# Single-use DNA microarray slide

**Who needs it and why**
- Genetics laboratories that measure thousands of genes in one dye-tagged sample. The sample stays on the slide overnight; the slide is then washed, dried, scanned and thrown away.

**What it must do**
- Carry at least 25,000 DNA probes at known places on one face.
- Read cleanly at 532 and 635 nm. The scanner holds focus over a depth of 0.05 mm, and background glow must not hide faint probes.
- Carry its own ten-digit number as a linear barcode, and show which face is active.
- Leave at least 15 mm at one end free of probes for gloved fingers. Edges must not cut gloves.

**What it must fit**
- Array-slide chambers and scanner holders: 76 ± 0.3 x 25 ± 0.2 x 1 ± 0.025 mm, bare. Holders bear on the edges and the outer 2 mm of the active face, so markings stay clear of these.
- Box and rack slots, 1.5 mm wide at the narrowest.
- The user's gasket, which needs a flat, bare margin of 4 mm all round the probes.
- Alternatively, a 22 x 60 mm coverglass. It must cover every probe without overhanging the slide or riding on markings.

**Loads and environment**
- Storage at 4 °C; 18 hours wet at 70 °C; washing in salt buffer with detergent.
- Spin drying at 450 g, standing on a long edge.
- A pull of about 1 N when parted from the wet gasket.

**Business**
- 50,000 a year.
- Cost below 3 dollars each, before probes and surface chemistry.
- The maker is a laboratory-consumables firm with moulding, machining, glass finishing, film converting, printing and clean packing. It can buy in sheet, resins, metal parts, reagents and contract coating.

---

## What the slide has to survive

The ware fixes the outline at 76 x 25 x 1 mm. What remains open is the material, how the probes are held, where they sit, and how the slide is numbered.

I start with borosilicate glass at 2.23 g/cm³. The mass is 76 x 25 x 1 mm³ x 2.23 = 4.2 g, so the weight is 0.042 N. Two loads matter, and I allow about 20 MPa for a short load on ground glass.

- **Spin drying on edge:** 0.042 N x 450 = 19 N. If the slide bears only at its ends, the moment is 19 x 76 / 8 = 180 N·mm. The section modulus is 1 x 25² / 6 = 104 mm³, which gives 1.7 MPa.
- **Parting from the gasket:** 1 N acts at the middle of the probe field, 38 mm from a grip at the label. 38 N·mm / (25 x 1² / 6) gives 9 MPa.

Both are acceptable. Spun flat on its ends, the same slide would see 180 / 4.17 = 43 MPa, so the rack's orientation matters.

## A bare slide, or one with its own chamber

| Choice | Option | Result |
|---|---|---|
| Sample space | Gasket bonded to the slide, 0.5 mm high | Loses: 1.5 mm in total fills the narrowest slot |
| | Bare slide in the user's own ware | Chosen |
| Base | Moulded cyclic olefin | Loses: sags about 0.017 mm on its ends, a third of the focus depth, before any moulding warp |
| | Soda-lime glass | Loses: cheaper, but glows more under the lasers |
| | Fused silica | Loses: very low glow, but the sheet is too dear for the cost aim |
| | Low-fluorescence borosilicate sheet | Chosen: sags about 0.002 mm |
| Probe support | Porous membrane or gel pad | Loses: another layer to bond, and more background |
| | Probes bound straight to the treated glass | Chosen |
| Number | Laser mark in the glass | Loses: poor contrast on clear glass, and it damages the surface |
| | White printed label | Chosen |

The slide is therefore one sheet of glass with a label. Nothing on it moves or seals.

## Getting 25,000 probes between the gasket margins

The gasket takes 4 mm along each long edge. The broken edge takes another 0.1 mm a side, so the field can be at most 25 - 8 - 0.2 = 16.8 mm wide. I make it 15.5 mm. That leaves 4.65 mm of flat glass a side, or 4.45 mm at the far edge of a slide 0.2 mm narrow. The remaining 0.45 mm is for printing error.

The field is 49.5 mm long. With spots 0.12 mm across at 0.16 mm pitch, it holds 309 x 97 = 29,973. A 0.2 mm pitch would hold only 247 x 77 = 19,019. The chosen pitch leaves 0.04 mm between spots, and the surplus over 25,000 gives room for control spots.

## Placing the field under the coverglass

The field starts 21 mm from the label end and stops 5.5 mm from the other. A 60 mm coverglass centred on it runs from 15.75 to 75.75 mm. It clears the label by about 4 mm and stops 0.25 mm inside the far end. Moving the field further from the label would soon push a centred coverglass off the slide.

The coverglass overlaps the field by 5.25 mm at each end and 3.25 mm at each side. The user can therefore set it a little towards the label and still cover every probe.

The same 21 mm gives the fingers their place. They pinch the long edges beside the label, away from the probes.

## Holding DNA on glass

DNA holds badly on bare glass. An epoxy silane film, about 10 nm thick, bonds to the clean surface. Each probe carries an amine end that opens an epoxy ring and stays bound. After printing, the film between the spots is blocked so that sample does not stick there. The dried spots stand less than 0.001 mm high, so they take almost nothing from the focus depth.

## Numbering the slide without thickening it much

A ten-digit Code 128 needs 90 modules, plus 10 clear modules at each end. At 0.17 mm a module that is 18.7 mm, so the label is 19 mm long and lies across the slide. It is 8 mm wide. It sits 3.7 mm from the end and 3 mm from each long edge, clear of the outer 2 mm that holders use.

The film and its adhesive are 0.1 mm thick together. With the thickest glass that makes 1.125 mm, which leaves 0.375 mm in a 1.5 mm slot. The label goes on the active face, so it also tells the user which way up the slide lies. The back stays bare for the chamber floor.

## Making 50,000 a year

| Piece | Material | Process | What it asks of the shape |
|---|---|---|---|
| Substrate | Borosilicate glass 3.3, low-fluorescence sheet | Scribe and break, grind edges and corners, wash, silanise, print probes, fix and block | Plain rectangle without holes; about 0.2 mm of grinding stock on each edge |
| Barcode label | White self-adhesive polyester film | Kiss-cut on a steel-rule die, thermal-transfer print | Corners of R1, so that the waste strips cleanly and corners do not lift |

Bought sheet already has the right thickness and fire-polished faces. Lapping every slide would add cost without need, so only the edges are ground. A 0.1 mm bevel runs round both faces and down the four upright corners to keep the edges from chipping or cutting gloves. With only the faces bevelled, each corner would keep a square edge 0.8 mm long.

Sheet glass, label stock, silane and probes are bought. Sheet is gauged for thickness and flatness on arrival.

## Order of work

1. Wash and inspect the glass, then lay it active face up against edge stops.
2. Silanise that face, print the probes from the same edges, fix them and block the background.
3. Press on the label and read it back. Coming last, it never sees the coating's cure.
4. Test slides from the start, middle and end of the run. Box the rest and seal them dry.

## Check against the brief

| Target | Verdict |
|---|---|
| 25,000 probes | Met by layout: 29,973 places |
| Focus depth 0.05 mm | To be tested on incoming sheet and finished slides |
| Low background at both wavelengths | To be tested on first slides, washed and dried |
| Ten-digit barcode, active face shown | Room provided; reading after the wash to be tested |
| 15 mm free for fingers | Met: 21 mm |
| Edges safe for gloves | To be tested: the bevel covers the face edges and the four short upright corner edges, but has still to be tried against gloves |
| Ware outline | Met: 76 x 25 x 1 mm, with far edges held within 0.2 mm and thickness within 0.025 mm |
| Markings clear of the outer 2 mm | Met: 3 mm at the nearest edge, 2.8 mm on the narrowest slide |
| 1.5 mm slot | Met: 1.125 mm at most |
| 4 mm gasket margin | Met: 4.65 mm at the narrowest side, 4.45 mm on the narrowest slide before printing error |
| 22 x 60 mm coverglass | Met: covers all probes, clears the label and stays on the slide; centred on the shortest slide, it ends only 0.05 mm inside the edge before printing error, so it should be set a little towards the label |
| 4 to 70 °C, 18 hours wet, detergent | To be tested, above all the label's hold on the blocked film |
| Spin drying at 450 g | Met on edge: 1.7 MPa |
| 1 N parting pull | Met: 9 MPa |
| Below 3 dollars | Not costed; stock sheet, faces left as bought and a die-cut label serve it, but sheet, grinding, label and packing must be priced before release |

Three weak spots remain. Silanising and probe printing need a cleanroom line or a contract supplier, and neither is proved. Output of 50,000 a year is therefore not shown; the printing time per slide has to be worked out before release. Spinning the slide flat brings 43 MPa, so each box needs instructions that forbid it; these have still to be written. Laid face down, the slide rests on its label and far edge, with the nearest spots only about 0.007 mm off the bench. On a bench it must always be put down on its back, and the same instructions must say so.

design.py (build123d, millimetres) builds the pieces and their assembly, and ends with product, the parts list, where each made piece names the folder of its shop programs. Its other words: bodies: what moves as one, the first standing still; joins: how the copies of a body hold; order: each copy with the way it comes from, and how far; stands: false if it is held, hung or bolted down; yearly: how many are made in a year; spec: the ratings, loads, sizes and flows of such a product; tolerances: datums, sizes and fits that matter, by piece.

FILE: design.py
"""DNA microarray slide: a glass slide with a field of probes spotted on its silanised face, and a barcode label."""
from build123d import *


# Substrate: a standard microscope slide, for slide boxes, hybridisation chambers and scanner holders
SLIDE_L, SLIDE_W = 76, 25
SLIDE_T = 1  # precision sheet as sold, with its fire-polished faces
ARRIS = 0.1  # ground off round both faces and down the corners, so that the edges neither chip nor cut a glove

# Probe field: DNA spotted straight on the silanised glass, centred across it, with a clear margin for the chamber's gasket
FIELD_L, FIELD_W = 49.5, 15.5
FIELD_FROM_END = 21
FIELD_T = 0.001  # a printed coat, no piece: the dried spots, under a micron high, drawn as one even layer
SPOT_D, SPOT_PITCH = 0.12, 0.16

# Barcode label: across the gripped end; it marks the active face
LABEL_L, LABEL_W = 8, 19
LABEL_R = 1
LABEL_FROM_END = 3.7
LABEL_T = 0.1  # film and adhesive together

FIELD_X = -SLIDE_L / 2 + FIELD_FROM_END + FIELD_L / 2
LABEL_X = -SLIDE_L / 2 + LABEL_FROM_END + LABEL_L / 2
MIDDLE_Z = SLIDE_W / 2
ON_EDGE = (90, 0, 0)

# In use
GRIP = [LABEL_X, SLIDE_T / 2, MIDDLE_Z]  # finger and thumb pinch the long edges beside the label
WEIGHT = 0.04  # N
SERVICE_C = [4, 70]  # from cold storage to the hybridisation oven


def make_substrate():
    with BuildPart() as substrate:
        with BuildSketch():
            Rectangle(SLIDE_L, SLIDE_W)
        extrude(amount=SLIDE_T)
        chamfer(substrate.edges(), ARRIS)
        with BuildSketch(Plane.XY.offset(SLIDE_T)):
            with Locations((FIELD_X, 0)):
                Rectangle(FIELD_L, FIELD_W)
        extrude(amount=FIELD_T)
    return substrate.part


def make_barcode_label():
    with BuildPart() as label:
        with BuildSketch():
            RectangleRounded(LABEL_L, LABEL_W, LABEL_R)
        extrude(amount=LABEL_T)
    return label.part


if __name__ == "__main__":
    assembly = Compound(children=[
        Location((0, SLIDE_T, MIDDLE_Z), ON_EDGE) * make_substrate(),  # Substrate-1
        Location((LABEL_X, 0, MIDDLE_Z), ON_EDGE) * make_barcode_label(),  # Barcode label-1
    ])

product = {
    "name": "DNA microarray slide",
    "yearly": 50000,
    "pieces": {
        "Substrate": {"folder": "substrate", "material": "borosilicate glass 3.3", "finish": "clear"},
        "Barcode label": {"folder": "barcode_label", "material": "polyester film", "finish": "white plastic"},
    },
    "bodies": {"slide": ["Substrate-1", "Barcode label-1"]},
    "joins": [["Barcode label-1", "Substrate-1", "glue"]],  # its own acrylic adhesive, outside the gasket
    "order": [
        {"put": ["Substrate-1"]},  # spotted, fixed and blocked; from here on it is held by its edges
        {"put": ["Barcode label-1"], "from": [0, -1, 0], "travel": 10},
    ],
    "stands": False,  # held by its edges; in use it lies in a chamber, rack or holder
    # Holders stop the slide on its edges and its active face, so array slides are toleranced both ways about 25 x 1
    "tolerances": {"Substrate": {
        "datums": [[0, 0, 0], [0, -SLIDE_W / 2, SLIDE_T / 2], [-SLIDE_L / 2, 0, SLIDE_T / 2]],
        "features": [{"at": [LABEL_X, 0, SLIDE_T], "place": 0.025},
                     {"at": [0, SLIDE_W / 2, SLIDE_T / 2], "place": 0.2},
                     {"at": [SLIDE_L / 2, 0, SLIDE_T / 2], "place": 0.2}]}},
    "spec": {
        "size": [SLIDE_L, SLIDE_T + LABEL_T, SLIDE_W],
        "grams": 4.3,
        "mates": [["Substrate-1", "slide"]],
        "wetted": ["Substrate-1", "Barcode label-1"],  # the label meets the wash, never the sample
        "meets": ["water"],  # salt buffers with detergent
        "range_c": SERVICE_C,
        "celsius": SERVICE_C,
        "acts": [
            {"act": "draw from the box", "mate": "slide slot", "from": 0, "to": 30, "grip": "Substrate-1", "at": GRIP,
             "by": ["weight", "edges rubbing in the slot"], "curve": [[0, 0.05], [25, 0.05], [30, WEIGHT]], "source": "estimated"},
            {"act": "lift", "mate": "bench", "from": 0, "to": 50, "grip": "Substrate-1", "at": GRIP,
             "by": ["weight"], "curve": [[0, WEIGHT], [50, WEIGHT]], "source": "worked"},
            {"act": "lay on the gasket slide", "mate": "gasket slide", "from": 0, "to": 3, "grip": "Substrate-1", "at": GRIP,
             "by": ["weight"], "curve": [[0, -WEIGHT], [3, -WEIGHT]], "source": "worked"},
            {"act": "part from the gasket slide", "mate": "gasket slide", "from": 0, "to": 2, "grip": "Substrate-1", "at": GRIP,
             "by": ["suction"], "curve": [[0, 0], [0.3, 1], [1, 0.2], [2, WEIGHT]], "source": "estimated"},
            {"act": "put in the wash rack", "mate": "slide slot", "from": 0, "to": 25, "grip": "Substrate-1", "at": GRIP,
             "by": ["weight"], "curve": [[0, -WEIGHT], [25, -WEIGHT]], "source": "worked"},
            {"act": "take from the wash rack", "mate": "slide slot", "from": 0, "to": 25, "grip": "Substrate-1", "at": GRIP,
             "by": ["weight", "wet edges rubbing in the slot"], "curve": [[0, 0.05], [25, 0.05]], "source": "estimated"},
            {"act": "lay in the scanner holder", "mate": "scanner holder", "from": 0, "to": 10, "grip": "Substrate-1", "at": GRIP,
             "by": ["weight"], "curve": [[0, -WEIGHT], [10, -WEIGHT]], "source": "worked"},
        ],
    },
}
